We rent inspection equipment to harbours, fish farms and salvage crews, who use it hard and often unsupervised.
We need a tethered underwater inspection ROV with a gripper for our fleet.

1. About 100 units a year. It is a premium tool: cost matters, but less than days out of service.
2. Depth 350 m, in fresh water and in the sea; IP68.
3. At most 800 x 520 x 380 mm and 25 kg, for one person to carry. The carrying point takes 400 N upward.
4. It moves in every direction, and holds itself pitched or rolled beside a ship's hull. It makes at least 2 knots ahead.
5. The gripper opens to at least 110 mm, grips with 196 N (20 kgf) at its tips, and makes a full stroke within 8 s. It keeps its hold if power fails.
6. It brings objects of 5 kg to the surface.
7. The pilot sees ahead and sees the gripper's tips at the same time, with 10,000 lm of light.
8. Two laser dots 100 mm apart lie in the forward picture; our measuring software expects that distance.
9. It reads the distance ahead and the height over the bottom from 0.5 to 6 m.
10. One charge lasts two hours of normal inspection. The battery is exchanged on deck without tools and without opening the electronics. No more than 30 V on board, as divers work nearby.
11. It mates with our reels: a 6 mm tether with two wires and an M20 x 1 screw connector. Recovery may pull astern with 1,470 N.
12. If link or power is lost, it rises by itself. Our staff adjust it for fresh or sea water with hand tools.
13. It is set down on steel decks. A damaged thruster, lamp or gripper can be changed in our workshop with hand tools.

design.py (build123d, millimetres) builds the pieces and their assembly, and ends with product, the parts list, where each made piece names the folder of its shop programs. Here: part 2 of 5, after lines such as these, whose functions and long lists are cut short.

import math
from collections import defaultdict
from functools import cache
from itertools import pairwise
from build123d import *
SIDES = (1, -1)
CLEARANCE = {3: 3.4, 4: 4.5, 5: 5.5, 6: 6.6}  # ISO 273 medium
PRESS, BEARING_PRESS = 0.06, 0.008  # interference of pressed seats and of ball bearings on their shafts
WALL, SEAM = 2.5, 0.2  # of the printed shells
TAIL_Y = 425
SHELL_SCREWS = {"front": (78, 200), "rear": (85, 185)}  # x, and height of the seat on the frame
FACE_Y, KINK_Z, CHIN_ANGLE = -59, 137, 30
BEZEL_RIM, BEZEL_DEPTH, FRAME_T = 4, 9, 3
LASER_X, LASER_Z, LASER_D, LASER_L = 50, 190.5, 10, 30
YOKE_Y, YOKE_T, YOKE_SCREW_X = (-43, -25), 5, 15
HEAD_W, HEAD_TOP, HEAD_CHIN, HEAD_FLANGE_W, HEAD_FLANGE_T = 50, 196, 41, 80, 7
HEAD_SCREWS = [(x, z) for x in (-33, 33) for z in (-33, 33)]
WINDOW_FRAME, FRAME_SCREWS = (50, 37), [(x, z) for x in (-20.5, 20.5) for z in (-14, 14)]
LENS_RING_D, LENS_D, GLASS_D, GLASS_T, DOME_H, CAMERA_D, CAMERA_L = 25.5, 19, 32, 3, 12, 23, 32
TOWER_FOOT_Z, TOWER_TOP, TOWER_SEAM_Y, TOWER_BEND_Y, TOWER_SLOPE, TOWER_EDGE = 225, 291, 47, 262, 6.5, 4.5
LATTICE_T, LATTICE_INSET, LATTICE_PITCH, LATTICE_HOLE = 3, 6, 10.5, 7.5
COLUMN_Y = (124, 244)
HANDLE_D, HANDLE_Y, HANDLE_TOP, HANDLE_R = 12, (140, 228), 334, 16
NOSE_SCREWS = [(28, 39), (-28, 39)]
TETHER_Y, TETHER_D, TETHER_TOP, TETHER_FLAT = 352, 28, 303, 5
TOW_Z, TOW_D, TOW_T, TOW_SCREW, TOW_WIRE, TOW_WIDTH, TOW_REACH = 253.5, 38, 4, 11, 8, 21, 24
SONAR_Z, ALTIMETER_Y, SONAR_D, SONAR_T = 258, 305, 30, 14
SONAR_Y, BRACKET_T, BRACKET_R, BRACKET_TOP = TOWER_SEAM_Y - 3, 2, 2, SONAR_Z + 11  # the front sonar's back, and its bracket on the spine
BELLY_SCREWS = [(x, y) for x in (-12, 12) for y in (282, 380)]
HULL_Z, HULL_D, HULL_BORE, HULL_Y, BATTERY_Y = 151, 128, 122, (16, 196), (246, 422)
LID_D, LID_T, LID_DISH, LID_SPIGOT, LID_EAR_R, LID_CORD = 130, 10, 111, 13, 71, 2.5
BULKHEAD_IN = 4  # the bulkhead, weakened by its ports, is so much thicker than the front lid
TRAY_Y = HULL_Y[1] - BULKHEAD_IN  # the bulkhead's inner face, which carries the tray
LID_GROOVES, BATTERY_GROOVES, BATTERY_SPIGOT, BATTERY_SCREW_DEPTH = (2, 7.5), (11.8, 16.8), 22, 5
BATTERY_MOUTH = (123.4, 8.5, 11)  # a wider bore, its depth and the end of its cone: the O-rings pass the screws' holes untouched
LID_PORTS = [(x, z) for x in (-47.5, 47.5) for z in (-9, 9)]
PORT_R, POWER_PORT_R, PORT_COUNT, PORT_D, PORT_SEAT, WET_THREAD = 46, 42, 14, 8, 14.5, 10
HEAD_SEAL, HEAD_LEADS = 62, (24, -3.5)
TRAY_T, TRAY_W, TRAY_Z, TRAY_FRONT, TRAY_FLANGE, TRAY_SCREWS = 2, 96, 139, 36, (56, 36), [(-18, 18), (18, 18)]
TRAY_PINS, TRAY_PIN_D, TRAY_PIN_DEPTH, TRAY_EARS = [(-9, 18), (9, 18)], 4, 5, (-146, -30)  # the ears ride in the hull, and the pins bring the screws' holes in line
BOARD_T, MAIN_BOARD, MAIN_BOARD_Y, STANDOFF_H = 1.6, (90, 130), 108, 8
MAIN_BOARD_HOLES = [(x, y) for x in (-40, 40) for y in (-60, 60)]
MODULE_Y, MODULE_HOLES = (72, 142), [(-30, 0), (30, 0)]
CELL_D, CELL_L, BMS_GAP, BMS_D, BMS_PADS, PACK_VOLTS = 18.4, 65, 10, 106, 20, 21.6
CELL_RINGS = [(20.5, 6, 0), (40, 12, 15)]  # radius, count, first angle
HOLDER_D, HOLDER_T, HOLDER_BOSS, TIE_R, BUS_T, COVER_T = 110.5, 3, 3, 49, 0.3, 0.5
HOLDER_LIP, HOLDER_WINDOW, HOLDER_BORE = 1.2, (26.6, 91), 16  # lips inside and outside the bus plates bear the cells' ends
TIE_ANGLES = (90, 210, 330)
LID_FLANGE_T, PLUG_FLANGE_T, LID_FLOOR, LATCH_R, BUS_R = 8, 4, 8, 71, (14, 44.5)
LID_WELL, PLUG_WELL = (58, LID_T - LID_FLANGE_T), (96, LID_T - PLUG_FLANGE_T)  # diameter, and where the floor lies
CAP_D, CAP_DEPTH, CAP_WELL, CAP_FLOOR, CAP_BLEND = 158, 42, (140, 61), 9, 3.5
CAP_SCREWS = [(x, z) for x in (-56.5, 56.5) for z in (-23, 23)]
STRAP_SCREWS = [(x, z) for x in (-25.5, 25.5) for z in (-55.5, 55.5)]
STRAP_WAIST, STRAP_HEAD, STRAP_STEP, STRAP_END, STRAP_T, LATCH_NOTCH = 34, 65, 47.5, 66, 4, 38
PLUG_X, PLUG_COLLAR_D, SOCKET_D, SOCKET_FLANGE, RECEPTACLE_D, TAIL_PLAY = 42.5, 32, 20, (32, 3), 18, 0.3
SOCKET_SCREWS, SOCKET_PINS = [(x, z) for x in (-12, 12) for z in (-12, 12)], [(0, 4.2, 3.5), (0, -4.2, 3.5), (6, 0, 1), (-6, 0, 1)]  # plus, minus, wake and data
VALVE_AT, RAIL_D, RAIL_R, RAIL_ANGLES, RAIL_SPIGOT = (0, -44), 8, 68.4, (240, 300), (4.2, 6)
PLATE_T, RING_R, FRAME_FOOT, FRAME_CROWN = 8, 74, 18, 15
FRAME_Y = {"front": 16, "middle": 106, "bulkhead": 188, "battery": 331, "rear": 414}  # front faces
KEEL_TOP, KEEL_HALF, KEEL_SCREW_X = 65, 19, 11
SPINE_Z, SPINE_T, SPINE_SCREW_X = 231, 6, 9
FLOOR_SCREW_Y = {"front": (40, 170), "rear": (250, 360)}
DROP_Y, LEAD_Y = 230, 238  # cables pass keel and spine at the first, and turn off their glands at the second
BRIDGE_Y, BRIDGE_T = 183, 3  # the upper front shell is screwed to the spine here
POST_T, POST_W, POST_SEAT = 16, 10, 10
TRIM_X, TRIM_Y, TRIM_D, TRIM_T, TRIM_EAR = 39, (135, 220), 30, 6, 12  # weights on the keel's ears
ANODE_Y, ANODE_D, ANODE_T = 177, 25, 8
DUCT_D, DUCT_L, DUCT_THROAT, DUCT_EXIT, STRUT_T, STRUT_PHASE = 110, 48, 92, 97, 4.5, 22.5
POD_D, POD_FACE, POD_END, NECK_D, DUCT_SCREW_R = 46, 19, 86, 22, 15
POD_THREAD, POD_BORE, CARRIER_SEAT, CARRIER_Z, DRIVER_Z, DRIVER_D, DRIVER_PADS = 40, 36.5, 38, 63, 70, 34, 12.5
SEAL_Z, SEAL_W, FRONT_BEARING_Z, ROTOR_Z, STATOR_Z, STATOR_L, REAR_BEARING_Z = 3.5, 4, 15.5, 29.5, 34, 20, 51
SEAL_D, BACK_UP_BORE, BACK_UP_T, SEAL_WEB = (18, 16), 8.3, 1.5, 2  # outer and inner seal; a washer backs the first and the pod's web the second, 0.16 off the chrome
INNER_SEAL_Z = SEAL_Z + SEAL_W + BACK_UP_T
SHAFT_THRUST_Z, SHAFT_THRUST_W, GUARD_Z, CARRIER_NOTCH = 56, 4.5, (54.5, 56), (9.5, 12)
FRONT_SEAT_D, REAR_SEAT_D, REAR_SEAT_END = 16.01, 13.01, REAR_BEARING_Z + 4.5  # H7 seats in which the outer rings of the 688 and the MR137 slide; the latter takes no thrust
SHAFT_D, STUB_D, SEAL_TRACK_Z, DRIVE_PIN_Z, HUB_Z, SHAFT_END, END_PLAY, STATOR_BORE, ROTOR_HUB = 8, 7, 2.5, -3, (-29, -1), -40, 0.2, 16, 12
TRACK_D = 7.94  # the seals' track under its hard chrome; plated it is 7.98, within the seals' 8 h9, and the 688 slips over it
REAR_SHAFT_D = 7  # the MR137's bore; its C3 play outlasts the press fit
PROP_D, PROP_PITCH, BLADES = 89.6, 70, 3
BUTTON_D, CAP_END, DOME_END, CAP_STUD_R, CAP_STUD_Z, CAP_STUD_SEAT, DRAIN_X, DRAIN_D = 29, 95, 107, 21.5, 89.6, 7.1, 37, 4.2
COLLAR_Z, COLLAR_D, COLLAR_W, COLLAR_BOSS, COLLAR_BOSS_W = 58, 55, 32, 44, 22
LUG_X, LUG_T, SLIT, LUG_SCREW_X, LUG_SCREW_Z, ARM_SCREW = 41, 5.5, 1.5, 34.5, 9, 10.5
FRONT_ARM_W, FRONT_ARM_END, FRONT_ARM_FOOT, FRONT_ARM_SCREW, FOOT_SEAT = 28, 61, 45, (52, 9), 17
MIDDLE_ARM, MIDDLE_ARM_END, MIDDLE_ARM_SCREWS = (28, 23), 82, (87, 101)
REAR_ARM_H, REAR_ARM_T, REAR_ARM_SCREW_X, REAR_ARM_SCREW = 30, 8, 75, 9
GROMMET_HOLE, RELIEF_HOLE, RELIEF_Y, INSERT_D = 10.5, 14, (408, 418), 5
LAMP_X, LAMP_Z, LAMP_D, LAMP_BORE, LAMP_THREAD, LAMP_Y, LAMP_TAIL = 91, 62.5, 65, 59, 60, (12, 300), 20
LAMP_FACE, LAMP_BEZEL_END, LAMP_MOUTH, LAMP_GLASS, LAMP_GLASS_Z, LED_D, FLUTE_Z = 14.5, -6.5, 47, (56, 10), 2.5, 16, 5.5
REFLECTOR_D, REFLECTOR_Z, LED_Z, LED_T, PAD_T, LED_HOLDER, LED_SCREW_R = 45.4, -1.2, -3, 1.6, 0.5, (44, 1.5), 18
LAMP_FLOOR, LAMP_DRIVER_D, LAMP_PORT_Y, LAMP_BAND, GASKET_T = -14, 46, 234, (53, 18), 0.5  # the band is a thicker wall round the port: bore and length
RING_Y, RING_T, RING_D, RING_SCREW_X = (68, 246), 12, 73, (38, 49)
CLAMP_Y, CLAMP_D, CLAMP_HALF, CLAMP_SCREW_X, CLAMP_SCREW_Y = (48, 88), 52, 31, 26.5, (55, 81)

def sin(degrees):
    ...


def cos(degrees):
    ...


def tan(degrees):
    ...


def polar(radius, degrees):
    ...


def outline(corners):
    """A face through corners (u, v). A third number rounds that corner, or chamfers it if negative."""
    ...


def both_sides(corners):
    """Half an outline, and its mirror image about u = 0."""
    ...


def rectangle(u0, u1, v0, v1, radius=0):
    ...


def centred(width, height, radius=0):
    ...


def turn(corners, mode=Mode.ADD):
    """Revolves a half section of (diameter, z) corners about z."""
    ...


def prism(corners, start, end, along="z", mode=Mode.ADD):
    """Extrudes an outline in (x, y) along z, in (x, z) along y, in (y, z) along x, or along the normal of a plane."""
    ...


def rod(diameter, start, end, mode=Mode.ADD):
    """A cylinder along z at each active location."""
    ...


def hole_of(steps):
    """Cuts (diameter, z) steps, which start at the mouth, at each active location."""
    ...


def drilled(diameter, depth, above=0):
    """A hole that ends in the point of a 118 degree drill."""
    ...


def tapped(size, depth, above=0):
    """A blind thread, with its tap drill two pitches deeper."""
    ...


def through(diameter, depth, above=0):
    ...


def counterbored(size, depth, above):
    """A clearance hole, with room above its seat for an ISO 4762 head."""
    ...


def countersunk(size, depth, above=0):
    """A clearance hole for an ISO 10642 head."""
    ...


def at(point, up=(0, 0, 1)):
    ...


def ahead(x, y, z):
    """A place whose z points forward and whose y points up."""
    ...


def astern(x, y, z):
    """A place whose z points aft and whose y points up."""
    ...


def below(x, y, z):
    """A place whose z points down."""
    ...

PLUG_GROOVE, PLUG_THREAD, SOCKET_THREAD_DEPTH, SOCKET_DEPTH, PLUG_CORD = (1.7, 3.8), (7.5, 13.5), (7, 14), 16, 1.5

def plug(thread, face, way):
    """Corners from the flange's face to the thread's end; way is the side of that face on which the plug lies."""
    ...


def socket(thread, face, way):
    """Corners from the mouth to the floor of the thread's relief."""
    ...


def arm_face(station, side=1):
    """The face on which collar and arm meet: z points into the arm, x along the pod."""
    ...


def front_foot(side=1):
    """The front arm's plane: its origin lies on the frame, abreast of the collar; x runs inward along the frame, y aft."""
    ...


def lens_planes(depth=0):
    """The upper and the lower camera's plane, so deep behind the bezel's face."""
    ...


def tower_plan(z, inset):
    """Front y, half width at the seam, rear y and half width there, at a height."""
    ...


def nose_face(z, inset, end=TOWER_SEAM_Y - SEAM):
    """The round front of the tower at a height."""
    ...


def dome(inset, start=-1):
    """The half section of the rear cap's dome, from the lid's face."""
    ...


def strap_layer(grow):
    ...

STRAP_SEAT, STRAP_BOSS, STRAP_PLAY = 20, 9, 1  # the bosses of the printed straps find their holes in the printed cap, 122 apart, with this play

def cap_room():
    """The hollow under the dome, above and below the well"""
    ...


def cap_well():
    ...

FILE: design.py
def make_rear_cap():
    with BuildPart() as part:
        revolve(dome(0, TAIL_Y + 0.5 - BATTERY_Y[1] - LID_FLANGE_T), Axis.Z)
        rod(CAP_D - 2 * WALL, -LID_FLANGE_T, 0, Mode.SUBTRACT)
        add(cap_room(), mode=Mode.SUBTRACT)
        add(cap_well(), mode=Mode.SUBTRACT)
        add(strap_layer(0.4), mode=Mode.SUBTRACT)
        for way in SIDES:
            prism(rectangle(-LATCH_NOTCH / 2, LATCH_NOTCH / 2, way * (LATCH_R - 7), way * CAP_D, 2), -LID_FLANGE_T, CAP_DEPTH, mode=Mode.SUBTRACT)
        with Locations(*((side * PLUG_X, 0, CAP_FLOOR) for side in SIDES)):
            through(SOCKET_D + 7, CAP_FLOOR + 1, 1)
        with Locations(*((x, z, CAP_FLOOR - 4) for x, z in CAP_SCREWS)):
            counterbored(3, CAP_FLOOR, 30)
        with Locations(*((x, z, 0) for x, z in STRAP_SCREWS)):
            hole_of([(STRAP_BOSS + STRAP_PLAY, CAP_DEPTH), (STRAP_BOSS + STRAP_PLAY, STRAP_SEAT - 3), (CLEARANCE[3], STRAP_SEAT - 3), (CLEARANCE[3], -1)])
    return part.part


def make_strap():
    with BuildPart() as part:
        add(strap_layer(0))
        with Locations(*STRAP_SCREWS):
            rod(STRAP_BOSS, STRAP_SEAT - 3, CAP_DEPTH)
        revolve(dome(-0.8), Axis.Z, mode=Mode.INTERSECT)
        with Locations(*((x, z, STRAP_SEAT) for x, z in STRAP_SCREWS)):
            counterbored(3, 4, 30)
    return part.part


def lattice_half(y):
    """Half the width of the lattice behind the tower's seam."""
    _, half, rear, rear_half = tower_plan(TOWER_TOP, LATTICE_INSET)
    return half + (rear_half - half) * (y - TOWER_SEAM_Y) / (rear - TOWER_SEAM_Y)


LATTICE_END, LATTICE_BEND_R = 379, 6


@cache
def lattice_flat():
    """The lattice before it is bent."""
    front, half = tower_plan(TOWER_TOP, LATTICE_INSET)[:2]
    solid = [*((0, y, 9) for y in COLUMN_Y), *((0, y, 12) for y in HANDLE_Y), (0, TETHER_Y, 16), *((x, y, 7.5) for x, y in NOSE_SCREWS)]
    meshes = []
    for row in range(37):
        y = 36 + row * LATTICE_PITCH * cos(30)
        for k in range(-4, 5):
            x = (k + row % 2 / 2) * LATTICE_PITCH
            room = lattice_half(max(y, TOWER_SEAM_Y)) - 2.5 * (y < TOWER_SEAM_Y) - LATTICE_HOLE / 2 - 2.4
            bar = abs(x) < 20 and any(abs(y - foot) < 6 for foot in HANDLE_Y)  # a solid cross bar under each foot of the handle
            if abs(x) < room and abs(y - TOWER_BEND_Y) > 11 and y < LATTICE_END - 7 and all(math.hypot(x - u, y - v) > r + 2 for u, v, r in solid) and not bar:
                meshes.append((x, y))
    with BuildSketch() as flat:
        add(Pos(0, 0, -TOWER_TOP) * nose_face(TOWER_TOP, LATTICE_INSET, TOWER_SEAM_Y))
        add(outline(both_sides([(half, TOWER_SEAM_Y), (lattice_half(LATTICE_END), LATTICE_END, 4)])))
        with Locations(*meshes):
            RegularPolygon(LATTICE_HOLE / 2, 6, major_radius=False, rotation=30, mode=Mode.SUBTRACT)
        SlotArc(Edge.make_three_point_arc((-21, 26), (0, 20.5), (21, 26)), 5, mode=Mode.SUBTRACT)
        for diameter, places in ((CLEARANCE[5], [(0, y) for y in COLUMN_Y]), (CLEARANCE[6], [(0, y) for y in HANDLE_Y]), (3.3, NOSE_SCREWS), (24, [(0, TETHER_Y)])):
            with Locations(*places):
                Circle(diameter / 2, mode=Mode.SUBTRACT)
    return flat.sketch.face()


def make_lattice():
    allowance = math.radians(TOWER_SLOPE) * (LATTICE_BEND_R + 0.43 * LATTICE_T)
    start, hinge = TOWER_BEND_Y - allowance / 2, Axis((0, TOWER_BEND_Y - allowance / 2, -LATTICE_BEND_R), (-1, 0, 0))
    level = lattice_flat() & outline(rectangle(-50, 50, 0, start))
    tail = (Pos(0, -allowance) * (lattice_flat() & outline(rectangle(-50, 50, start + allowance, 400)))).rotate(hinge, TOWER_SLOPE)
    with BuildPart() as part:
        extrude(level, LATTICE_T, dir=(0, 0, 1))
        revolve(Plane.XZ.offset(-start) * outline(rectangle(-lattice_half(start), lattice_half(start), 0, LATTICE_T)), hinge, TOWER_SLOPE)
        extrude(tail, LATTICE_T, dir=(0, sin(TOWER_SLOPE), cos(TOWER_SLOPE)))
    return part.part


def bent_loop(span, height, radius, wire):
    """A U of round bar that stands on z = 0, its legs so far apart along x."""
    with BuildLine(Plane.XZ) as path:
        if radius < span / 2:
            FilletPolyline((-span / 2, 0), (-span / 2, height), (span / 2, height), (span / 2, 0), radius=radius)
        else:
            Line((-radius, 0), (-radius, height - radius))
            ThreePointArc((-radius, height - radius), (0, height), (radius, height - radius))
            Line((radius, height - radius), (radius, 0))
    return Solid.sweep(Face(Wire.make_circle(wire / 2, Plane((-span / 2, 0, 0)))), path.wire())


HANDLE_SPAN, HANDLE_H, HANDLE_TAP = HANDLE_Y[1] - HANDLE_Y[0], HANDLE_TOP - HANDLE_D / 2 - TOWER_TOP, 15


def make_handle():
    with BuildPart() as part:
        add(bent_loop(HANDLE_SPAN, HANDLE_H, HANDLE_R, HANDLE_D))
        with Locations(*(below(side * HANDLE_SPAN / 2, 0, 0) for side in SIDES)):
            tapped(6, HANDLE_TAP)
    return part.part


def make_tow_loop():
    with BuildPart() as part:
        add(bent_loop(TOW_WIDTH, TOW_REACH, TOW_WIDTH / 2, TOW_WIRE))
    return part.part


def make_tow_plate():
    with BuildPart() as part:
        rod(TOW_D, 0, TOW_T)
        with Locations(*((0, side * TOW_SCREW, TOW_T) for side in SIDES)):
            countersunk(4, TOW_T)
        with Locations(*((side * TOW_WIDTH / 2, 0, TOW_T) for side in SIDES)):
            through(TOW_WIRE + 0.1, TOW_T)
    return part.part


# ---------------------------------------------------------------- chassis

CHASSIS_Y = (FRAME_Y["front"] - 2, FRAME_Y["rear"] + PLATE_T)
POST_SCREWS = [(side * SPINE_SCREW_X, CHASSIS_Y[1] - k * PLATE_T - PLATE_T / 2) for k in (0, 1) for side in SIDES]


def make_tow_post():
    """Its rear face is y = 0."""
    eye = TOW_Z - SPINE_Z - SPINE_T
    with BuildPart() as part:
        prism(both_sides([(FRAME_CROWN, 0), (FRAME_CROWN, POST_SEAT), (POST_W / 2, POST_SEAT), (POST_W / 2, eye + TOW_SCREW + 4.5)]), -POST_T, 0, "y")
        with Locations(*(astern(0, 0, eye + side * TOW_SCREW) for side in SIDES)):
            through(4, POST_T)
        with Locations(*((x, y - CHASSIS_Y[1], POST_SEAT) for x, y in POST_SCREWS)):
            through(CLEARANCE[4], POST_SEAT)
    return part.part


BRACKET_FOOT, BRACKET_H = FRAME_Y["front"] - 2 - SONAR_Y - BRACKET_T, BRACKET_TOP - SPINE_Z - SPINE_T
BRACKET_HOLES, BRACKET_EYE = [(side * SPINE_SCREW_X, BRACKET_FOOT + 2 + PLATE_T / 2) for side in SIDES], (12.3, SONAR_Z - SPINE_Z - SPINE_T)


def make_sonar_bracket():
    """It keeps the sonar and its lead on the chassis when the tower comes off; its back is y = 0."""
    with BuildPart() as part:
        prism([(BRACKET_FOOT, 0), (0, 0, BRACKET_R + BRACKET_T), (0, BRACKET_H), (-BRACKET_T, BRACKET_H), (-BRACKET_T, BRACKET_T, BRACKET_R), (BRACKET_FOOT, BRACKET_T)], -FRAME_CROWN, FRAME_CROWN, "x")
        with Locations(*((x, y, BRACKET_T) for x, y in BRACKET_HOLES)):
            through(CLEARANCE[4], BRACKET_T)
        with Locations(astern(0, 0, BRACKET_EYE[1])):
            through(BRACKET_EYE[0], BRACKET_T)
    return part.part


def lid_ears():
    return [polar(LID_EAR_R, angle) for angle in range(45, 360, 90)]


def front_arm_holes(side):
    """On the front frame, the two screws of an arm and its cable."""
    inward, across = FRONT_ARM_SCREW
    points = [front_foot(side).from_local_coords(place) for place in ((inward, 0, across), (inward, 0, -across), (FRONT_ARM_FOOT, 0, 0))]
    return [(p.X, p.Z - HULL_Z) for p in points]


def rear_arm_holes(side):
    return [(side * REAR_ARM_SCREW_X, arm_face("rear").origin.Z - HULL_Z + way * REAR_ARM_SCREW) for way in SIDES]


MIDDLE_EAR_T = 18
MIDDLE_EAR = arm_face("middle").origin.Z + MIDDLE_ARM[1] / 2 - HULL_Z
FRAME_EARS = {
    "front": [(60, -12), (90, 8, 6), (99, 28, 6), (87, SHELL_SCREWS["front"][1] - HULL_Z, 2), (45, SHELL_SCREWS["front"][1] - HULL_Z)],
    "middle": [(60, MIDDLE_EAR), (MIDDLE_ARM_SCREWS[1] + 5, MIDDLE_EAR, 1), (MIDDLE_ARM_SCREWS[1] + 5, MIDDLE_EAR + MIDDLE_EAR_T, 1), (80, MIDDLE_EAR + MIDDLE_EAR_T, 6), (70, 0)],
    "battery": [(70, 2), (91, 20, 3), (91, SHELL_SCREWS["rear"][1] - HULL_Z, 2), (58, SHELL_SCREWS["rear"][1] - HULL_Z)],
    "rear": [(55, -38), (82, -24, 5), (82, 5, 5), (65, 20)],
}


@cache
def frame_face(name):
    with BuildSketch() as sketch:
        Circle(RING_R)
        add(outline(both_sides([(FRAME_FOOT, KEEL_TOP - HULL_Z, 1), (FRAME_FOOT, -RING_R + 6)])))
        add(outline(both_sides([(FRAME_CROWN, RING_R - 6), (FRAME_CROWN, SPINE_Z - HULL_Z, 1)])))
        for side in SIDES if name in FRAME_EARS else ():
            add(outline([(side * u, *rest) for u, *rest in FRAME_EARS[name]]))
        if name in ("front", "bulkhead"):
            with Locations(*lid_ears()):
                Circle(6.5)
        Circle(HULL_D / 2 + 0.5, mode=Mode.SUBTRACT)
    return sketch.sketch.face()


def make_frame(name):
    """A rib round a hull: x as in the vehicle, y up from the hull's axis, z forward."""
    middle = PLATE_T / 2
    with BuildPart() as part:
        prism(frame_face(name), 0, PLATE_T)
        with Locations(*(at((side * KEEL_SCREW_X, KEEL_TOP - HULL_Z, middle), (0, -1, 0)) for side in SIDES), *(at((side * SPINE_SCREW_X, SPINE_Z - HULL_Z, middle), (0, 1, 0)) for side in SIDES)):
            tapped(4, 10)
        if name in ("front", "bulkhead"):
            with Locations(*((x, y, PLATE_T) for x, y in lid_ears())):
                through(4, PLATE_T)
        if name in ("battery", "rear"):
            with Locations(*((*polar(RAIL_R, angle), PLATE_T) for angle in RAIL_ANGLES)):
                through(RAIL_SPIGOT[0], PLATE_T)
        if name in ("front", "battery"):
            x, seat = SHELL_SCREWS["front" if name == "front" else "rear"]
            with Locations(*(at((side * x, seat - HULL_Z, middle), (0, 1, 0)) for side in SIDES)):
                tapped(4, 10.5)
        for side in SIDES:
            if name == "front":
                for (x, y), diameter in zip(front_arm_holes(side), (4, 4, GROMMET_HOLE)):
                    with Locations((x, y, PLATE_T)):
                        through(diameter, PLATE_T)
            if name == "middle":
                with Locations(*(at((side * x, MIDDLE_EAR + MIDDLE_EAR_T, middle), (0, 1, 0)) for x in MIDDLE_ARM_SCREWS)):
                    through(CLEARANCE[4], MIDDLE_EAR_T)
            if name == "rear":
                with Locations(*(below(x, y, 0) for x, y in rear_arm_holes(side))):
                    countersunk(4, PLATE_T)
                with Locations((0, side * LATCH_R, PLATE_T)):
                    through(5, PLATE_T)
    return part.part


def frame_screws(half):
    return [(side * half, y + PLATE_T / 2) for y in FRAME_Y.values() for side in SIDES]


RING_SCREWS = [(side * x, y + RING_T / 2) for side in SIDES for y in RING_Y for x in RING_SCREW_X]
CLAMP_SCREWS = [(side * CLAMP_SCREW_X, y) for side in SIDES for y in CLAMP_SCREW_Y]
SADDLE_SCREWS = [(side * (CLAMP_SCREW_X - 1), sum(CLAMP_Y) / 2) for side in SIDES]
TRIM_SCREWS, ANODE_SCREWS = ([(side * TRIM_X, y) for side in SIDES for y in ys] for ys in (TRIM_Y, [ANODE_Y]))

def make_keel():
    arm = LAMP_X - RING_D / 2 - 0.5
    cross = lambda y, inner: [(inner, y - 1, 2), (arm, y - 1, 2), (arm, y + RING_T + 1, 2), (inner, y + RING_T + 1, 2)]
    ear = lambda y: [(KEEL_HALF, y - TRIM_EAR / 2, 2), (TRIM_X + TRIM_EAR / 2, y - TRIM_EAR / 2, 5), (TRIM_X + TRIM_EAR / 2, y + TRIM_EAR / 2, 5), (KEEL_HALF, y + TRIM_EAR / 2, 2)]
    edge = [(KEEL_HALF, CHASSIS_Y[0], 3), (KEEL_HALF, CLAMP_Y[0] - 8, 4), (CLAMP_HALF + 1, CLAMP_Y[0], 3), *cross(RING_Y[0], CLAMP_HALF + 1), (CLAMP_HALF + 1, CLAMP_Y[1], 3),
            (KEEL_HALF, CLAMP_Y[1] + 8, 4), *ear(TRIM_Y[0]), *ear(ANODE_Y), *ear(TRIM_Y[1]), *cross(RING_Y[1], KEEL_HALF), (KEEL_HALF, CHASSIS_Y[1], 1)]
    with BuildPart() as part:
        prism(both_sides(edge), 0, PLATE_T)
        for start, end, half in ((52, 99, 12), (121, 160, 12), (202, DROP_Y + 12, 12), (290, 324, 12), (388, 408, 12)):
            prism(rectangle(-half, half, start, end, 6), 0, PLATE_T, mode=Mode.SUBTRACT)
        with Locations(*(below(x, y, 0) for x, y in frame_screws(KEEL_SCREW_X)), *((x, y, PLATE_T) for x, y in SADDLE_SCREWS)):
            countersunk(4, PLATE_T)
        with Locations(*((x, y, PLATE_T) for x, y in [*RING_SCREWS, *BELLY_SCREWS, *((0, y) for ys in FLOOR_SCREW_Y.values() for y in ys)])):
            through(4, PLATE_T)
        with Locations(*((x, y, PLATE_T) for x, y in TRIM_SCREWS + ANODE_SCREWS)):
            through(5, PLATE_T)
    return part.part


def make_spine():
    with BuildPart() as part:
        prism(rectangle(-FRAME_CROWN, FRAME_CROWN, FRAME_Y["front"], CHASSIS_Y[1], 1), 0, SPINE_T)
        for start, end in ((30, 100), (134, BRIDGE_Y - 8), (202, DROP_Y + 8), (258, 325)):
            prism(rectangle(-9, 9, start, end, 5), 0, SPINE_T, mode=Mode.SUBTRACT)
        for diameter, places in ((CLEARANCE[4], frame_screws(SPINE_SCREW_X)), (4, [*POST_SCREWS[2:], (0, BRIDGE_Y)]), (5, [(0, y) for y in COLUMN_Y])):
            with Locations(*((x, y, SPINE_T) for x, y in places)):
                through(diameter, SPINE_T)
        prism(Pos(0, TETHER_Y) * (disc(12.3) - outline(rectangle(-7, 7, TETHER_FLAT + 0.15, 7))).face(), 0, SPINE_T, mode=Mode.SUBTRACT)
    return part.part


# ---------------------------------------------------------------- hulls

def make_hull():
    length = HULL_Y[1] - HULL_Y[0]
    with BuildPart() as part:
        turn([(HULL_BORE, 0, -1), (HULL_D, 0, -0.5), (HULL_D, length, -0.5), (HULL_BORE, length, -1)])
    return part.part


BATTERY_L, BATTERY_SCREW_ANGLES = BATTERY_Y[1] - BATTERY_Y[0], range(30, 360, 60)


def radial(radius, angle, z):
    """A place on a cylinder, its z pointing outward."""
    return at((*polar(radius, angle), z), (*polar(1, angle), 0))


def make_battery_tube():
    wide, deep, cone = BATTERY_MOUTH
    mouth = lambda end, way: [(HULL_BORE, end + way * cone), (wide, end + way * deep), (wide, end, -0.5), (HULL_D, end, -0.5)]
    with BuildPart() as part:
        turn([*mouth(0, 1), *mouth(BATTERY_L, -1)[::-1]])
        with Locations(*(radial(HULL_D / 2, angle, z) for angle in BATTERY_SCREW_ANGLES for z in (BATTERY_SCREW_DEPTH, BATTERY_L - BATTERY_SCREW_DEPTH))):
            countersunk(3, 5)
    return part.part


LID_LAND, BATTERY_LAND, LID_GROOVE_D, LID_GROOVE_W = HULL_BORE - 0.1, BATTERY_MOUTH[0] - 0.1, HULL_BORE - 4, 3.4


def spigot(grooves, length, floor, well=None):
    """A lid's corners from the tube's end into the tube, with two O-ring grooves, and round its dish."""
    corners = [(BATTERY_LAND, 0), (BATTERY_LAND, 0.5 - BATTERY_MOUTH[1]), (LID_LAND, 0.5 - BATTERY_MOUTH[2])] if well else [(LID_LAND, 0)]
    for depth in grooves:
        corners += [(LID_LAND, -depth), (LID_GROOVE_D, -depth), (LID_GROOVE_D, -depth - LID_GROOVE_W), (LID_LAND, -depth - LID_GROOVE_W)]
    middle = [(well[0], -floor), (well[0], -well[1], 1), (0, -well[1])] if well else [(0, -floor)]
    return corners + [(LID_LAND, -length, -1), (LID_DISH, -length, -0.5), (LID_DISH, -floor, 1), *middle]


def eared(radius, angles, ear):
    """A lid's flange, with ears for its screws."""
    with BuildSketch() as sketch:
        Circle(LID_D / 2)
        for angle in angles:
            add(Rot(0, 0, angle) * outline([(LID_D / 2 - 8, -ear), (radius + ear, -ear, ear - 0.01), (radius + ear, ear, ear - 0.01), (LID_D / 2 - 8, ear)]))
        fillet([v for v in sketch.vertices() if abs(Vector(v).length - LID_D / 2) < 1e-4 and v.Y * v.X], 5.5)
    return sketch.sketch.face()


def hull_lid(floor=0):
    turn([(0, LID_T), (LID_D, LID_T), (LID_D, 0), *spigot(LID_GROOVES, LID_SPIGOT, floor)])
    prism(eared(LID_EAR_R, range(45, 360, 90), 5), 0, LID_T)
    with Locations(*((x, y, LID_T) for x, y in lid_ears())):
        through(CLEARANCE[4], LID_T)


HEAD_GROOVE = (HEAD_SEAL, HEAD_SEAL + 5.6, 1.55)


def make_front_lid():
    inner, outer, depth = HEAD_GROOVE
    with BuildPart() as part:
        hull_lid()
        turn(rectangle(inner, outer, LID_T - depth, LID_T), Mode.SUBTRACT)
        with Locations(*((x, y, LID_T) for x, y in HEAD_SCREWS)):
            tapped(4, 6.1)
        for diameter, places in ((PORT_D, LID_PORTS), (12, [(0, y) for y in HEAD_LEADS])):
            with Locations(*((x, y, LID_T) for x, y in places)):
                through(diameter, LID_T)
    return part.part


def port(k):
    """The bulkhead's ports are counted from the bottom: 1 to 7 on the right, -1 to -7 on the left. Gives x and z."""
    angle, radius = (abs(k) - 0.5) * 360 / PORT_COUNT, POWER_PORT_R if abs(k) == POWER_PORT else PORT_R
    return math.copysign(radius * sin(angle), k), -radius * cos(angle)


POWER_PORT, POWER_THREAD = 2, 16
PORTS = [side * k for side in SIDES for k in range(1, PORT_COUNT // 2 + 1)]


def make_bulkhead():
    with BuildPart() as part:
        hull_lid(BULKHEAD_IN)
        for k in PORTS:
            with Locations((*port(k), LID_T)):
                through(POWER_THREAD + 0.5 if abs(k) == POWER_PORT else WET_THREAD, LID_T + BULKHEAD_IN)
        with Locations(*(below(x, y, -BULKHEAD_IN) for x, y in TRAY_SCREWS)):
            tapped(3, 5.5)
        with Locations(*(below(x, y, -BULKHEAD_IN) for x, y in TRAY_PINS)):
            drilled(TRAY_PIN_D - 0.2, TRAY_PIN_DEPTH + 1)
            through(TRAY_PIN_D, TRAY_PIN_DEPTH)
    return part.part


def battery_screw_holes():
    with Locations(*(radial(BATTERY_LAND / 2, angle, -BATTERY_SCREW_DEPTH) for angle in BATTERY_SCREW_ANGLES)):
        tapped(3, 6.4, 0.5)


def make_battery_plug():
    with BuildPart() as part:
        turn([(0, PLUG_FLANGE_T), (HULL_D - 0.4, PLUG_FLANGE_T, -3.5), (HULL_D - 0.4, 0), *spigot(BATTERY_GROOVES, BATTERY_SPIGOT, LID_FLOOR, PLUG_WELL)])
        battery_screw_holes()
    return part.part


def make_battery_lid():
    with BuildPart() as part:
        turn([(0, LID_FLANGE_T), (LID_D, LID_FLANGE_T), (LID_D, 0), *spigot(BATTERY_GROOVES, BATTERY_SPIGOT, LID_FLOOR, LID_WELL)])
        prism(eared(LATCH_R, (90, 270), 6), 0, LID_FLANGE_T)
        battery_screw_holes()
        with Locations(*((0, side * LATCH_R, LID_FLANGE_T) for side in SIDES)):
            through(CLEARANCE[5], LID_FLANGE_T)
        with Locations(*((side * PLUG_X, 0, LID_FLANGE_T) for side in SIDES)):
            through(SOCKET_D, LID_FLANGE_T + LID_FLOOR)
            with Locations(*SOCKET_SCREWS):
                tapped(3, 5.8)
        with Locations((*VALVE_AT, LID_FLANGE_T)):
            through(WET_THREAD, LID_FLANGE_T + LID_FLOOR)
        with Locations(*((x, y, LID_FLANGE_T) for x, y in CAP_SCREWS + STRAP_SCREWS)):
            tapped(3, 5.8)
        with Locations(*(below(*polar(TIE_R, angle), -LID_FLOOR) for angle in TIE_ANGLES)):
            tapped(4, 7.5)
    return part.part


def cell_places():
    """Place and angle of the 18 cells of a bank."""
    return [(polar(radius, first + 360 * k / count), (first + 360 * k / count) % 360) for radius, count, first in CELL_RINGS for k in range(count)]


def make_cell_holder():
    """Its rim lies in the dish of the battery's plug, so that the pack is carried at both ends."""
    with BuildPart() as part:
        rod(HOLDER_D, 0, HOLDER_T)
        with Locations(*(place for place, _ in cell_places())):
            through(CELL_D + 0.3, 0, HOLDER_T)
        for inner, outer in ((0, HOLDER_WINDOW[0]), (HOLDER_WINDOW[1], HOLDER_D)):
            turn(rectangle(inner, outer, -HOLDER_LIP, 0))
        with Locations(*(polar(TIE_R, angle) for angle in TIE_ANGLES)):
            add(Solid.revolve(Plane.XZ * outline([(0, -HOLDER_BOSS), (3.9, -HOLDER_BOSS), (3.9, HOLDER_T), (3.55, CELL_L / 2), (0, CELL_L / 2)]), 360, Axis.Z))
            hole_of([(4.3, CELL_L / 2), (5, -HOLDER_BOSS)])
        through(HOLDER_BORE, HOLDER_LIP, HOLDER_T)
    return part.part


def make_bus_cover():
    """Insulates the bus plates that face the battery board."""
    with BuildPart() as part:
        turn(rectangle(2 * BMS_PADS + 14, 2 * BUS_R[1] + 0.6, 0, COVER_T))
    return part.part


RAIL_L = FRAME_Y["rear"] - FRAME_Y["battery"] - PLATE_T


def make_battery_rail():
    """Two of them carry the battery's nose from the rear frame to the battery frame."""
    pin_d, reach = RAIL_SPIGOT[0] - 0.05, RAIL_SPIGOT[1]
    with BuildPart() as part:
        turn([(0, -reach), (pin_d, -reach, -0.5), (pin_d, 0), (RAIL_D, 0, -0.3), (RAIL_D, RAIL_L, -0.3), (pin_d, RAIL_L), (pin_d, RAIL_L + reach, -0.5), (0, RAIL_L + reach)])
    return part.part


def make_bus(span):
    """A nickel-plated steel plate over one group of six cells (120 degrees) or two; it starts at the x axis."""
    inner, outer = BUS_R
    with BuildPart() as part:
        revolve(Plane.XZ * outline(rectangle(inner, outer, 0, BUS_T)), Axis.Z, span)
        for angle in (0, span):
            prism(Rot(0, 0, angle) * outline(rectangle(5, outer + 1, -2, 2)), 0, BUS_T, mode=Mode.SUBTRACT)
    return part.part


TRAY_R, TRAY_WINDOW, STANDOFF_D = 2, 16, 4.2
TRAY_L = TRAY_Y - TRAY_FRONT
TRAY_HOLES = [(x, y + MAIN_BOARD_Y - TRAY_Y) for x, y in MAIN_BOARD_HOLES]
TRAY_MODULE_HOLES = [(x, y + centre - TRAY_Y) for centre in MODULE_Y for x, y in MODULE_HOLES]
TRAY_FLANGE_HOLES = [*((x, z, CLEARANCE[3]) for x, z in TRAY_SCREWS), *((x, z, TRAY_PIN_D + 0.3) for x, z in TRAY_PINS)]


def tray_plan(end):
    reach = math.sqrt((HULL_BORE / 2) ** 2 - (HULL_Z - TRAY_Z) ** 2) - 0.3
    ears = [corner for y in TRAY_EARS for corner in ((TRAY_W / 2, y - 4, 2), (reach, y - 4, 3), (reach, y + 4, 3), (TRAY_W / 2, y + 4, 2))]
    return both_sides([(TRAY_W / 2, -TRAY_L, 3), *ears, (TRAY_W / 2, -18, 3), (TRAY_FLANGE[0] / 2, -18, 3), (TRAY_FLANGE[0] / 2, end)])


def make_tray():
    """The board tray; its flange's back is y = 0."""
    (wide, high), outer = TRAY_FLANGE, TRAY_R + TRAY_T
    with BuildPart() as part:
        prism(tray_plan(-outer), 0, TRAY_T)
        prism([(-outer - 1, 0), (0, 0, outer), (0, high), (-TRAY_T, high), (-TRAY_T, TRAY_T, TRAY_R), (-outer - 1, TRAY_T)], -wide / 2, wide / 2, "x")
        for diameter, places in ((STANDOFF_D, TRAY_HOLES), (CLEARANCE[3], TRAY_MODULE_HOLES), (TRAY_WINDOW, [(0, MAIN_BOARD_Y - TRAY_Y)])):
            with Locations(*((x, y, TRAY_T) for x, y in places)):
                through(diameter, TRAY_T)
        for x, z, diameter in TRAY_FLANGE_HOLES:
            with Locations(astern(x, 0, HULL_Z + z - TRAY_Z)):
                through(diameter, TRAY_T)
    return part.part


def board(face, holes, diameter=3.2):
    with BuildPart() as part:
        prism(face, 0, BOARD_T)
        with Locations(*holes):
            through(diameter, 0, BOARD_T)
    return part.part


def disc(diameter):
    return Face(Wire.make_circle(diameter / 2))


def make_main_board():
    return board(centred(*MAIN_BOARD), MAIN_BOARD_HOLES)


def make_motor_driver():
    return board(disc(DRIVER_D), [(0, 0)])


def make_lamp_driver():
    return board(disc(LAMP_DRIVER_D), [(0, 0)])


def make_battery_board():
    with BuildPart() as part:
        add(board(disc(BMS_D + 3), [polar(TIE_R, angle) for angle in TIE_ANGLES], 4.3))
        for x, y, diameter in SOCKET_PINS:  # for the receptacles' tails
            with Locations(*((side * PLUG_X + x, y) for side in SIDES)):
                through(diameter + TAIL_PLAY, 0, BOARD_T)
    return part.part


# ---------------------------------------------------------------- camera head

HEAD_DEPTH, HEAD_BACK = BEZEL_DEPTH + FRAME_T, HULL_Y[0] - LID_T
GLASS_GROOVE = (26, 30.2, 1.2)
HEAD_WAIST, HEAD_POCKET = 34, [(-3, 186, 8.5), (-36, 186, 8.5), (-36, 142, 8.5), (-18, 111, 8.5), (-3, 111, 8.5)]
YOKE_SCREWS = [(side * YOKE_SCREW_X, YOKE_Y[1] - 6) for side in SIDES]


def head_profile():
    """The head's side, in (y, z)."""
    front, kink = FACE_Y + HEAD_DEPTH, KINK_Z + HEAD_DEPTH * tan(CHIN_ANGLE / 2)
    chin = (front + HEAD_CHIN * sin(CHIN_ANGLE), kink - HEAD_CHIN * cos(CHIN_ANGLE))
    return [(HEAD_BACK, HEAD_TOP), (front, HEAD_TOP), (front, kink), chin, (HEAD_BACK, chin[1])]


def make_camera_head():
    inner, outer, groove = GLASS_GROOVE
    flange_bottom = head_profile()[-1][1]
    with BuildPart() as part:
        prism(head_profile(), -HEAD_W / 2, HEAD_W / 2, "x")
        for side in SIDES:
            prism(HEAD_POCKET, *sorted((side * HEAD_WAIST / 2, side * HEAD_W / 2)), "x", Mode.SUBTRACT)
        prism(rectangle(-HEAD_FLANGE_W / 2, HEAD_FLANGE_W / 2, flange_bottom, HEAD_TOP, 6), HEAD_BACK - HEAD_FLANGE_T, HEAD_BACK, "y")
        with Locations(*(ahead(x, HEAD_BACK - HEAD_FLANGE_T, HULL_Z + z) for x, z in HEAD_SCREWS)):
            through(CLEARANCE[4], HEAD_FLANGE_T)
        for plane in lens_planes(HEAD_DEPTH):
            floor = -GLASS_T - CAMERA_L - 0.3
            with Locations(plane):
                hole_of([(GLASS_D + 0.2, 0), (GLASS_D + 0.2, -GLASS_T), (outer, -GLASS_T), (outer, -GLASS_T - groove), (inner, -GLASS_T - groove), (inner, -GLASS_T),
                         (CAMERA_D + 0.1, -GLASS_T), (CAMERA_D + 0.1, floor), (10, floor), (10, -56)])
                with Locations(*FRAME_SCREWS):
                    tapped(3, 6)
        with Locations(*((x, y, HEAD_TOP) for x, y in YOKE_SCREWS)):
            tapped(3, 6.5)
    return part.part


def make_laser_yoke():
    """Both bores are reamed in one set-up. Each laser is turned in its bore until the dots stay 100 apart at 3 m, and is locked by a set screw."""
    top, low, inner, outer = HEAD_TOP + YOKE_T, LASER_Z - 7, HEAD_W / 2 + 5, LASER_X + 7
    with BuildPart() as part:
        prism(both_sides([(inner, HEAD_TOP, 4.1), (inner, low, 1), (outer, low, 3), (outer, top, 3)]), *YOKE_Y, "y")
        with Locations(*(ahead(side * LASER_X, YOKE_Y[0], LASER_Z) for side in SIDES)):
            through(LASER_D, YOKE_Y[1] - YOKE_Y[0])
        with Locations(*((x, y, top) for x, y in YOKE_SCREWS)):
            through(CLEARANCE[3], YOKE_T)
        with Locations(*((side * LASER_X, sum(YOKE_Y) / 2, top) for side in SIDES)):
            through(4, top - LASER_Z)
    return part.part


def make_window_frame():
    with BuildPart() as part:
        prism(centred(*WINDOW_FRAME, 2), 0, FRAME_T)
        rod(LENS_RING_D, FRAME_T, FRAME_T + 2)
        hole_of([(LENS_D + 3, FRAME_T + 2), (LENS_D, FRAME_T + 0.5), (LENS_D, 0)])
        with Locations(*((x, y, FRAME_T) for x, y in FRAME_SCREWS)):
            countersunk(3, FRAME_T)
    return part.part


# ---------------------------------------------------------------- thrusters

POD_PORT_R = POD_D / 2 - 1.2  # the penetrator's seat


def make_pod():
    (outer, inner), web = SEAL_D, INNER_SEAL_Z + SEAL_W
    seats = [(13.5, FRONT_BEARING_Z), (13.5, web + SEAL_WEB), (BACK_UP_BORE, web + SEAL_WEB), (BACK_UP_BORE, web), (inner, web), (inner, INNER_SEAL_Z, -0.3), (outer, INNER_SEAL_Z)]
    with BuildPart() as part:
        turn([(outer, SEAL_Z - 0.5, -0.4), (NECK_D - 0.1, SEAL_Z - 0.5, -0.5), (NECK_D - 0.1, POD_FACE), (38, POD_FACE), (POD_D, POD_FACE + 14, 20), (POD_D, POD_END, -0.3),
              *socket(POD_THREAD, POD_END, -1), (CARRIER_SEAT, POD_END - SOCKET_DEPTH, -0.4), (CARRIER_SEAT, CARRIER_Z), (POD_BORE, CARRIER_Z), (POD_BORE, ROTOR_Z - 1),
              (FRONT_SEAT_D, ROTOR_Z - 1, -0.5), (FRONT_SEAT_D, FRONT_BEARING_Z), *seats])
        with Locations(*(below(*polar(DUCT_SCREW_R, STRUT_PHASE + angle), POD_FACE) for angle in range(0, 360, 45))):  # the duct is clocked for either side
            tapped(3, 5.8)
        with Locations(radial(POD_PORT_R, 180, COLLAR_Z)):
            hole_of([(PORT_SEAT, 2), (PORT_SEAT, 0), (PORT_D, 0), (PORT_D, -6)])
    return part.part


def make_backing_washer():
    """It lies on a step in the pod, and bears the outer seal's whole heel: 3.6 MPa at 35 bar"""
    with BuildPart() as part:
        turn(rectangle(BACK_UP_BORE, SEAL_D[0] - 0.04, 0, BACK_UP_T))
    return part.part


def cap_spigot(floor):
    """The part of a pod's cap that enters the pod and presses on the stator carrier"""
    nose, end = CARRIER_SEAT - 0.3, CARRIER_Z + 5
    return [(0, floor), (35, floor, 1), (35, end), (nose, end, -0.3), (nose, POD_END - PLUG_THREAD[1]), *plug(POD_THREAD, POD_END, -1)[::-1], (POD_D, POD_END)]


CAP_INSIDE = POD_END - 1


def make_pod_cap():
    with BuildPart() as part:
        turn([*cap_spigot(CAP_INSIDE), (POD_D, POD_END + 4, 6), (BUTTON_D + 5, CAP_END, 4), (BUTTON_D, CAP_END), (BUTTON_D, CAP_END - 2.5), (0, CAP_END - 2.5)])
        with Locations(radial(CAP_STUD_R, 270, CAP_STUD_Z)):  # a hook spanner takes the stud
            through(CAP_STUD_SEAT, 0, 2)
            tapped(4, 7.2)
        prism(rectangle(-CAP_STUD_SEAT / 2, CAP_STUD_SEAT / 2, POD_END, CAP_STUD_Z), -POD_D / 2, -CAP_STUD_R, "y", Mode.SUBTRACT)  # the stud's seat runs out through the cap's shoulder
    return part.part


def make_pod_button():
    with BuildPart() as part:
        turn([(0, 0), (BUTTON_D + PRESS, 0, -0.4), (BUTTON_D + PRESS, 2.9), (BUTTON_D - 5, 3.8, 8), (0, 3.8)])
    return part.part


def make_pod_dome():
    with BuildPart() as part:
        turn([*cap_spigot(DOME_END - 13), (POD_D, DOME_END, DOME_END - POD_END - 0.5), (0, DOME_END)])
    return part.part


def make_stator_carrier():
    """Carries stator, rear bearings and driver board. The lead's cores enter behind a guard disc, clear of the rotor, and rise through the flange's notch"""
    floor, shoulder, post, seat, guard = SHAFT_THRUST_Z + SHAFT_THRUST_W, STATOR_Z + STATOR_L, STATOR_BORE - 0.05, REAR_SEAT_D, POD_BORE - 0.5
    root, wide = CARRIER_NOTCH
    with BuildPart() as part:
        turn([(seat, STATOR_Z, -0.4), (post, STATOR_Z, -0.4), (post, shoulder), (18, shoulder), (18, GUARD_Z[0]), (guard, GUARD_Z[0]), (guard, GUARD_Z[1]), (18, GUARD_Z[1]), (18, CARRIER_Z),
              (CARRIER_SEAT + PRESS, CARRIER_Z, -0.3), (CARRIER_SEAT + PRESS, CARRIER_Z + 5, -0.3), (7, CARRIER_Z + 5), (7, DRIVER_Z), (0, DRIVER_Z),
              (0, floor + 0.6), (8, floor + 0.6), (8, floor), (12.1, floor), (12.1, REAR_SEAT_END), (seat, REAR_SEAT_END)])
        prism(rectangle(-CARRIER_SEAT, -root, -wide / 2, wide / 2, 3.5), CARRIER_Z, CARRIER_Z + 5, mode=Mode.SUBTRACT)
        with Locations((DRIVER_PADS, 0, CARRIER_Z + 5)):
            through(6, CARRIER_Z + 5 - GUARD_Z[0])
        with Locations((0, 0, DRIVER_Z)):
            tapped(3, 5.5)
    return part.part


def make_prop_shaft():
    """The stub with the pin's hole is thinner than the seals' track, and a cone leads their lips on. The 688, the MR137 and the runner of the F6-12M are pressed against shoulders;
    the collar takes the anvil, backs the rotor's whole hub, and stands clear behind the 688's outer ring"""
    front, rear, spigot = SHAFT_D + BEARING_PRESS, REAR_SHAFT_D + BEARING_PRESS, 6 + BEARING_PRESS
    collar, seat, shoulder, end = FRONT_BEARING_Z + 5, SHAFT_D - 0.04, SHAFT_THRUST_Z - END_PLAY, SHAFT_THRUST_Z + SHAFT_THRUST_W - 0.5
    with BuildPart() as part:
        turn([(0, SHAFT_END), (6, SHAFT_END, -0.6), (6, HUB_Z[0] - 1), (4.5, HUB_Z[0] - 1), (4.5, HUB_Z[0] + 1), (STUB_D, HUB_Z[0] + 1, -0.2), (STUB_D, SEAL_TRACK_Z - 2), (TRACK_D, SEAL_TRACK_Z),
              (TRACK_D, FRONT_BEARING_Z), (front, FRONT_BEARING_Z), (front, collar), (10, collar), (10, collar + 0.4), (ROTOR_HUB, collar + 0.4), (ROTOR_HUB, ROTOR_Z), (seat, ROTOR_Z), (seat, ROTOR_Z + 6),
              (7.8, ROTOR_Z + 6.5), (7.8, REAR_BEARING_Z), (rear, REAR_BEARING_Z), (rear, shoulder, -0.2), (spigot, shoulder), (spigot, end, -0.3), (0, end)])
        with Locations(radial(STUB_D / 2, 0, DRIVE_PIN_Z)):
            through(2, STUB_D + 1, 1)
    return part.part


DUCT_SCREW_SEAT, DUCT_WALL, LIP_T, THROAT_Z, LINER_END = POD_FACE - 5, 2, 3, -4.5, (-36.5, -42)
HUB_RIM, HUB_BORE = POD_FACE - 2.8, 13  # the bore passes over the drive pin
STRUT_ENDS = [(NECK_D / 2 + 0.6, 1.5, 24.2), (DUCT_THROAT / 2 + 1.5, -12.5, -4.7)]  # radius, lower and upper edge
DUCT_SCREWS = [polar(DUCT_SCREW_R, angle) for angle in range(45, 360, 90)]


def skirt_bore(z):
    return DUCT_D + (DUCT_EXIT - DUCT_D) * (z + LIP_T) / (LIP_T - DUCT_L) - 2 * DUCT_WALL


@cache
def hub_core():
    """The pockets between the hub's bosses"""
    with BuildPart() as part:
        turn([(0, 6.5), (NECK_D + 1.5, 6.5), (33, HUB_RIM), (33.4, POD_FACE + 1), (0, POD_FACE + 1)])
        with Locations(*DUCT_SCREWS):
            hole_of([(8.6, POD_FACE + 1), (9, 0)])
    return part.part


def make_duct():
    """Lip, throat, struts and hub; the skirt is welded round the throat."""
    seat, end = LINER_END
    with BuildPart() as part:
        turn([(DUCT_THROAT, 0, -THROAT_Z), (DUCT_D, 0, 2.5), (DUCT_D, -LIP_T), (skirt_bore(seat) + 0.8, -LIP_T, 1), (skirt_bore(seat), seat), (skirt_bore(end), end), (DUCT_THROAT + 0.8, end)])
        turn([(HUB_BORE, 0.5), (24.5, 0.5, 1.5), (38, HUB_RIM), (38, POD_FACE), (HUB_BORE, POD_FACE)])
        for angle in range(0, 360, 90):  # deeper at the hub
            loft([Plane((*polar(r, angle), 0), x_dir=(*polar(1, angle + 90), 0), z_dir=(*polar(1, angle), 0)) * outline(both_sides([(1.3, low, 1.2), (STRUT_T / 2, high, 1)])) for r, low, high in STRUT_ENDS], ruled=True)
        rod(40, POD_FACE, 30, Mode.SUBTRACT)
        add(hub_core(), mode=Mode.SUBTRACT)
        hole_of([(NECK_D + 0.45, POD_FACE), (NECK_D + 0.1, SEAL_Z - 1), (HUB_BORE, SEAL_Z - 1), (HUB_BORE, 0)])
        with Locations(*(below(x, y, DUCT_SCREW_SEAT) for x, y in DUCT_SCREWS)):
            hole_of([(6.3, 14), (6, 0), (CLEARANCE[3] + 0.1, 0), (CLEARANCE[3], -5)])
        prism(both_sides([(2.5, end - 1), (1.5, seat + 2, 1)]), -DUCT_D, DUCT_D, "x", Mode.SUBTRACT)  # the hollow floods here
    return part.part


def make_duct_skirt():
    with BuildPart() as part:
        turn([(DUCT_D, -LIP_T), (DUCT_EXIT, -DUCT_L, 0.8), (skirt_bore(-DUCT_L), -DUCT_L), (skirt_bore(-LIP_T), -LIP_T)])
    return part.part


BLADE = [(7, 14, 4.0), (17, 25, 3.2), (27, 36, 2.6), (36, 43, 2.1), (46, 40, 1.7)]  # radius, chord, thickness


def make_propeller(hand):
    low, high = HUB_Z
    sections = []
    for radius, chord, thick in BLADE:
        lean = math.degrees(math.atan(PROP_PITCH / (2 * math.pi * max(radius, 12))))
        sections.append(Plane((radius, 0, -21), x_dir=(0, cos(lean), hand * sin(lean)), z_dir=(1, 0, 0)) * outline(centred(chord, thick, 0.45 * thick)))
    blade = Solid.make_loft([s.outer_wire() for s in sections])
    with BuildPart() as part:
        with PolarLocations(0, BLADES):
            add(blade)
        rod(PROP_D, low, high, Mode.INTERSECT)
        turn([(0, low), (19, low, 2), (NECK_D + 1, low + 12, 30), (NECK_D + 1, high, 1), (0, high)])
        through(STUB_D + 0.2, -low, 0)
        prism(centred(15, 2.2), DRIVE_PIN_Z - 1, high, mode=Mode.SUBTRACT)  # for the drive pin
    return part.part

def make_collar():
    """Grips a pod; z = 0 is its middle, the lugs point to +x and the boss to -x."""
    half, lug, boss = COLLAR_W / 2, LUG_T + SLIT / 2, COLLAR_BOSS_W / 2
    with BuildPart() as part:
        with BuildSketch(Plane.XY.offset(-half)) as profile:
            Circle(COLLAR_D / 2)
            add(outline([(-COLLAR_BOSS, -boss), (-10, -boss), (-10, boss), (-COLLAR_BOSS, boss)]))
            add(outline([(10, -lug), (LUG_X, -lug, 1), (LUG_X, lug, 1), (10, lug)]))
            fillet([v for v in profile.vertices() if abs(math.hypot(v.X, v.Y) - COLLAR_D / 2) < 1e-4], 4.2)
            Circle(POD_D / 2 + 0.02, mode=Mode.SUBTRACT)
        extrude(amount=COLLAR_W)
        prism(rectangle(10, LUG_X, -SLIT / 2, SLIT / 2), -half, half, mode=Mode.SUBTRACT)
        prism(outline(centred(COLLAR_BOSS_W + 2, COLLAR_W + 2)).cut(outline(centred(COLLAR_BOSS_W, COLLAR_W, 6))).face(), -COLLAR_BOSS, -COLLAR_D / 2 - 2, "x", Mode.SUBTRACT)
        with Locations(*(at((LUG_SCREW_X, lug, side * LUG_SCREW_Z), (0, 1, 0)) for side in SIDES)):
            hole_of([(CLEARANCE[4], 0), (CLEARANCE[4], -lug), (4, -lug), (4, -2 * lug)])
        with Locations(*(radial(COLLAR_BOSS, 180, side * ARM_SCREW) for side in SIDES)):
            tapped(4, 10)
        with Locations(radial(COLLAR_BOSS, 180, 0)):
            through(PORT_SEAT, COLLAR_BOSS - 20)
        with Locations(at((-DRAIN_X, -boss, 0), (0, -1, 0))):
            through(DRAIN_D, boss)
    return part.part


ARM_SEAT = 8  # the collar's screws bear this far inside an arm


def on_front_foot(inward, across=0, aft=0):
    """A point of the front arm's foot, in the arm's own coordinates."""
    return arm_face("front").to_local_coords(front_foot().from_local_coords((inward, aft, across)))


def make_front_arm():
    """Its two screws go into the frame from the front, where a straight key reaches them with the upper shell off."""
    half, toe, aft = COLLAR_W / 2, on_front_foot(FRONT_ARM_END), on_front_foot(0, 0, 1) - on_front_foot(0)
    along = on_front_foot(1) - on_front_foot(0)
    heel, crown = toe - along * ((toe.X + half) / along.X), toe + aft * ((half - toe.X) / aft.X)
    with BuildPart() as part:
        prism([(-half, 0, 1), (half, 0, 1), (half, crown.Z, 3), (toe.X, toe.Z, 1), (-half, heel.Z, 1)], -FRONT_ARM_W / 2, FRONT_ARM_W / 2, "y")
        with Locations(*((side * ARM_SCREW, 0, ARM_SEAT) for side in SIDES)):
            counterbored(4, ARM_SEAT, 50)
        with Locations(below(0, 0, 0)):
            through(GROMMET_HOLE, FRONT_ARM_END)
        with Locations(at(on_front_foot(FRONT_ARM_FOOT), aft)):
            drilled(GROMMET_HOLE, 12)
        with Locations(*(at(on_front_foot(FRONT_ARM_SCREW[0], side * FRONT_ARM_SCREW[1], -FOOT_SEAT), -aft) for side in SIDES)):
            counterbored(4, FOOT_SEAT, 25)
    return part.part


def arm_screws(station, side):
    """Where the collar's screws bear in an arm that keeps the vehicle's axes, from the middle of its face."""
    face = arm_face(station, side)
    return [at(face.x_dir * way * ARM_SCREW + face.z_dir * ARM_SEAT, face.z_dir) for way in SIDES]


def make_middle_arm(side):
    face = arm_face("middle", side)
    length, screw_y = abs(face.origin.X) - MIDDLE_ARM_END, FRAME_Y["middle"] + PLATE_T / 2 - face.origin.Y
    with BuildPart() as part:
        prism(centred(*MIDDLE_ARM, 2.5), min(0, -side * length), max(0, -side * length), "x")
        with Locations(*arm_screws("middle", side)):
            counterbored(4, ARM_SEAT, length)
        with Locations(at((0, 0, 0), -face.z_dir)):
            through(GROMMET_HOLE, length)
        with Locations(*((side * x - face.origin.X, screw_y, MIDDLE_ARM[1] / 2) for x in MIDDLE_ARM_SCREWS)):
            tapped(4, 8.5)
    return part.part


def make_rear_arm(side):
    face = arm_face("rear")
    inward, along = face.z_dir, Vector(face.x_dir.X, face.x_dir.Y).normalized()
    tip, root, foot = along * -14.5, along * 14.5, FRAME_Y["rear"] - face.origin.Y
    inner, outer = (REAR_ARM_SCREW_X + way * 6.5 - face.origin.X for way in (-1, 1))
    back = root + inward * REAR_ARM_T + along * 2.5
    plan = [(tip.X, tip.Y, 2), (root.X, root.Y, 1), (outer, root.Y + 4, 4.2), (outer, foot, 1), (inner, foot, 1), (inner, back.Y, 3), (back.X, back.Y, 4.2), (*tuple(tip + inward * REAR_ARM_T)[:2], 1)]
    with BuildPart() as part:
        prism([(side * x, *rest) for x, *rest in plan], -REAR_ARM_H / 2, REAR_ARM_H / 2)
        with Locations(*arm_screws("rear", side)):
            through(CLEARANCE[4], ARM_SEAT)
        with Locations(at((0, 0, 0), -arm_face("rear", side).z_dir)):
            through(GROMMET_HOLE, ARM_SEAT)
        with Locations(*(astern(side * (REAR_ARM_SCREW_X - face.origin.X), foot, way * REAR_ARM_SCREW) for way in SIDES)):
            tapped(4, 9.5)
    return part.part


# ---------------------------------------------------------------- lamps and skids; z points forward on a lamp's head, bezel and reflector, aft on its tube and tail

LAMP_L, LAMP_GROOVE = LAMP_Y[1] - LAMP_Y[0], (50, 55.4, 1.05)
GLASS_TAKE_UP = 0.5  # the bezel has this much thread left when the glass has squeezed its O-ring
BEZEL_THREAD, LED_LEADS, LED_SEAT = (1.5, -4.5), 16, LED_Z - LED_T - 0.8 * PAD_T  # the holder squeezes the pad by a fifth


def make_lamp_head():
    """The heat sink of LED and driver, which closes the tube. The glass lies on a gasket inside its O-ring, and bears 35 bar with 22 MPa"""
    (inner, outer, depth), (front, back), land, pocket = LAMP_GROOVE, BEZEL_THREAD, LAMP_GLASS_Z - GASKET_T, LED_HOLDER[0] + 0.2
    with BuildPart() as part:
        turn([(0, LED_SEAT), (pocket, LED_SEAT), (pocket, REFLECTOR_Z), (REFLECTOR_D + 0.1, REFLECTOR_Z), (REFLECTOR_D + 0.1, land, -0.3), (58, land), (58, front),
              (LAMP_THREAD, front, -0.6), (LAMP_THREAD, back), (LAMP_THREAD - 1.6, back), (LAMP_THREAD - 1.6, LAMP_BEZEL_END - GLASS_TAKE_UP), (LAMP_D - 1, LAMP_BEZEL_END - GLASS_TAKE_UP, -0.5), (LAMP_D - 1, -LAMP_Y[0]),
              *plug(LAMP_THREAD, -LAMP_Y[0], -1), (53, -LAMP_Y[0] - PLUG_THREAD[1], -0.5), (53, LAMP_FLOOR, 1), (0, LAMP_FLOOR)])
        turn(rectangle(inner, outer, land - depth, land), Mode.SUBTRACT)
        with Locations(below(0, 0, LAMP_FLOOR), *((side * LED_SCREW_R, 0, LED_SEAT) for side in SIDES)):
            tapped(3, 5.3)
        with Locations((0, LED_LEADS, LED_SEAT)):
            through(4, LED_SEAT - LAMP_FLOOR)
    return part.part


def make_lamp_bezel():
    glass, top = LAMP_GLASS[0] + 0.3, LAMP_GLASS_Z + LAMP_GLASS[1]
    with BuildPart() as part:
        turn([(LAMP_MOUTH, top), (LAMP_MOUTH, LAMP_FACE, -1.2), (LAMP_D, LAMP_FACE, -1), (LAMP_D, LAMP_BEZEL_END, -0.5), (LAMP_THREAD, LAMP_BEZEL_END), (LAMP_THREAD, BEZEL_THREAD[0] + 0.7),
              (LAMP_THREAD + 0.4, BEZEL_THREAD[0] + 0.7), (LAMP_THREAD + 0.4, FLUTE_Z - 1), (glass, FLUTE_Z - 1), (glass, top)])
        with Locations(*(polar(LAMP_D / 2 + 9.3, angle) for angle in range(15, 360, 30))):
            rod(20, FLUTE_Z, LAMP_FACE, Mode.SUBTRACT)
    return part.part


def make_reflector():
    """It lies on a ledge in the head, clear of the LED's holder."""
    top = LAMP_GLASS_Z - 0.1
    with BuildPart() as part:
        turn([(LED_D + 1, REFLECTOR_Z), (REFLECTOR_D, REFLECTOR_Z), (REFLECTOR_D, top), (REFLECTOR_D - 1.4, top), (LED_D + 1, REFLECTOR_Z + 0.8)])
    return part.part


LAMP_PORT_R = LAMP_D / 2 - 0.9
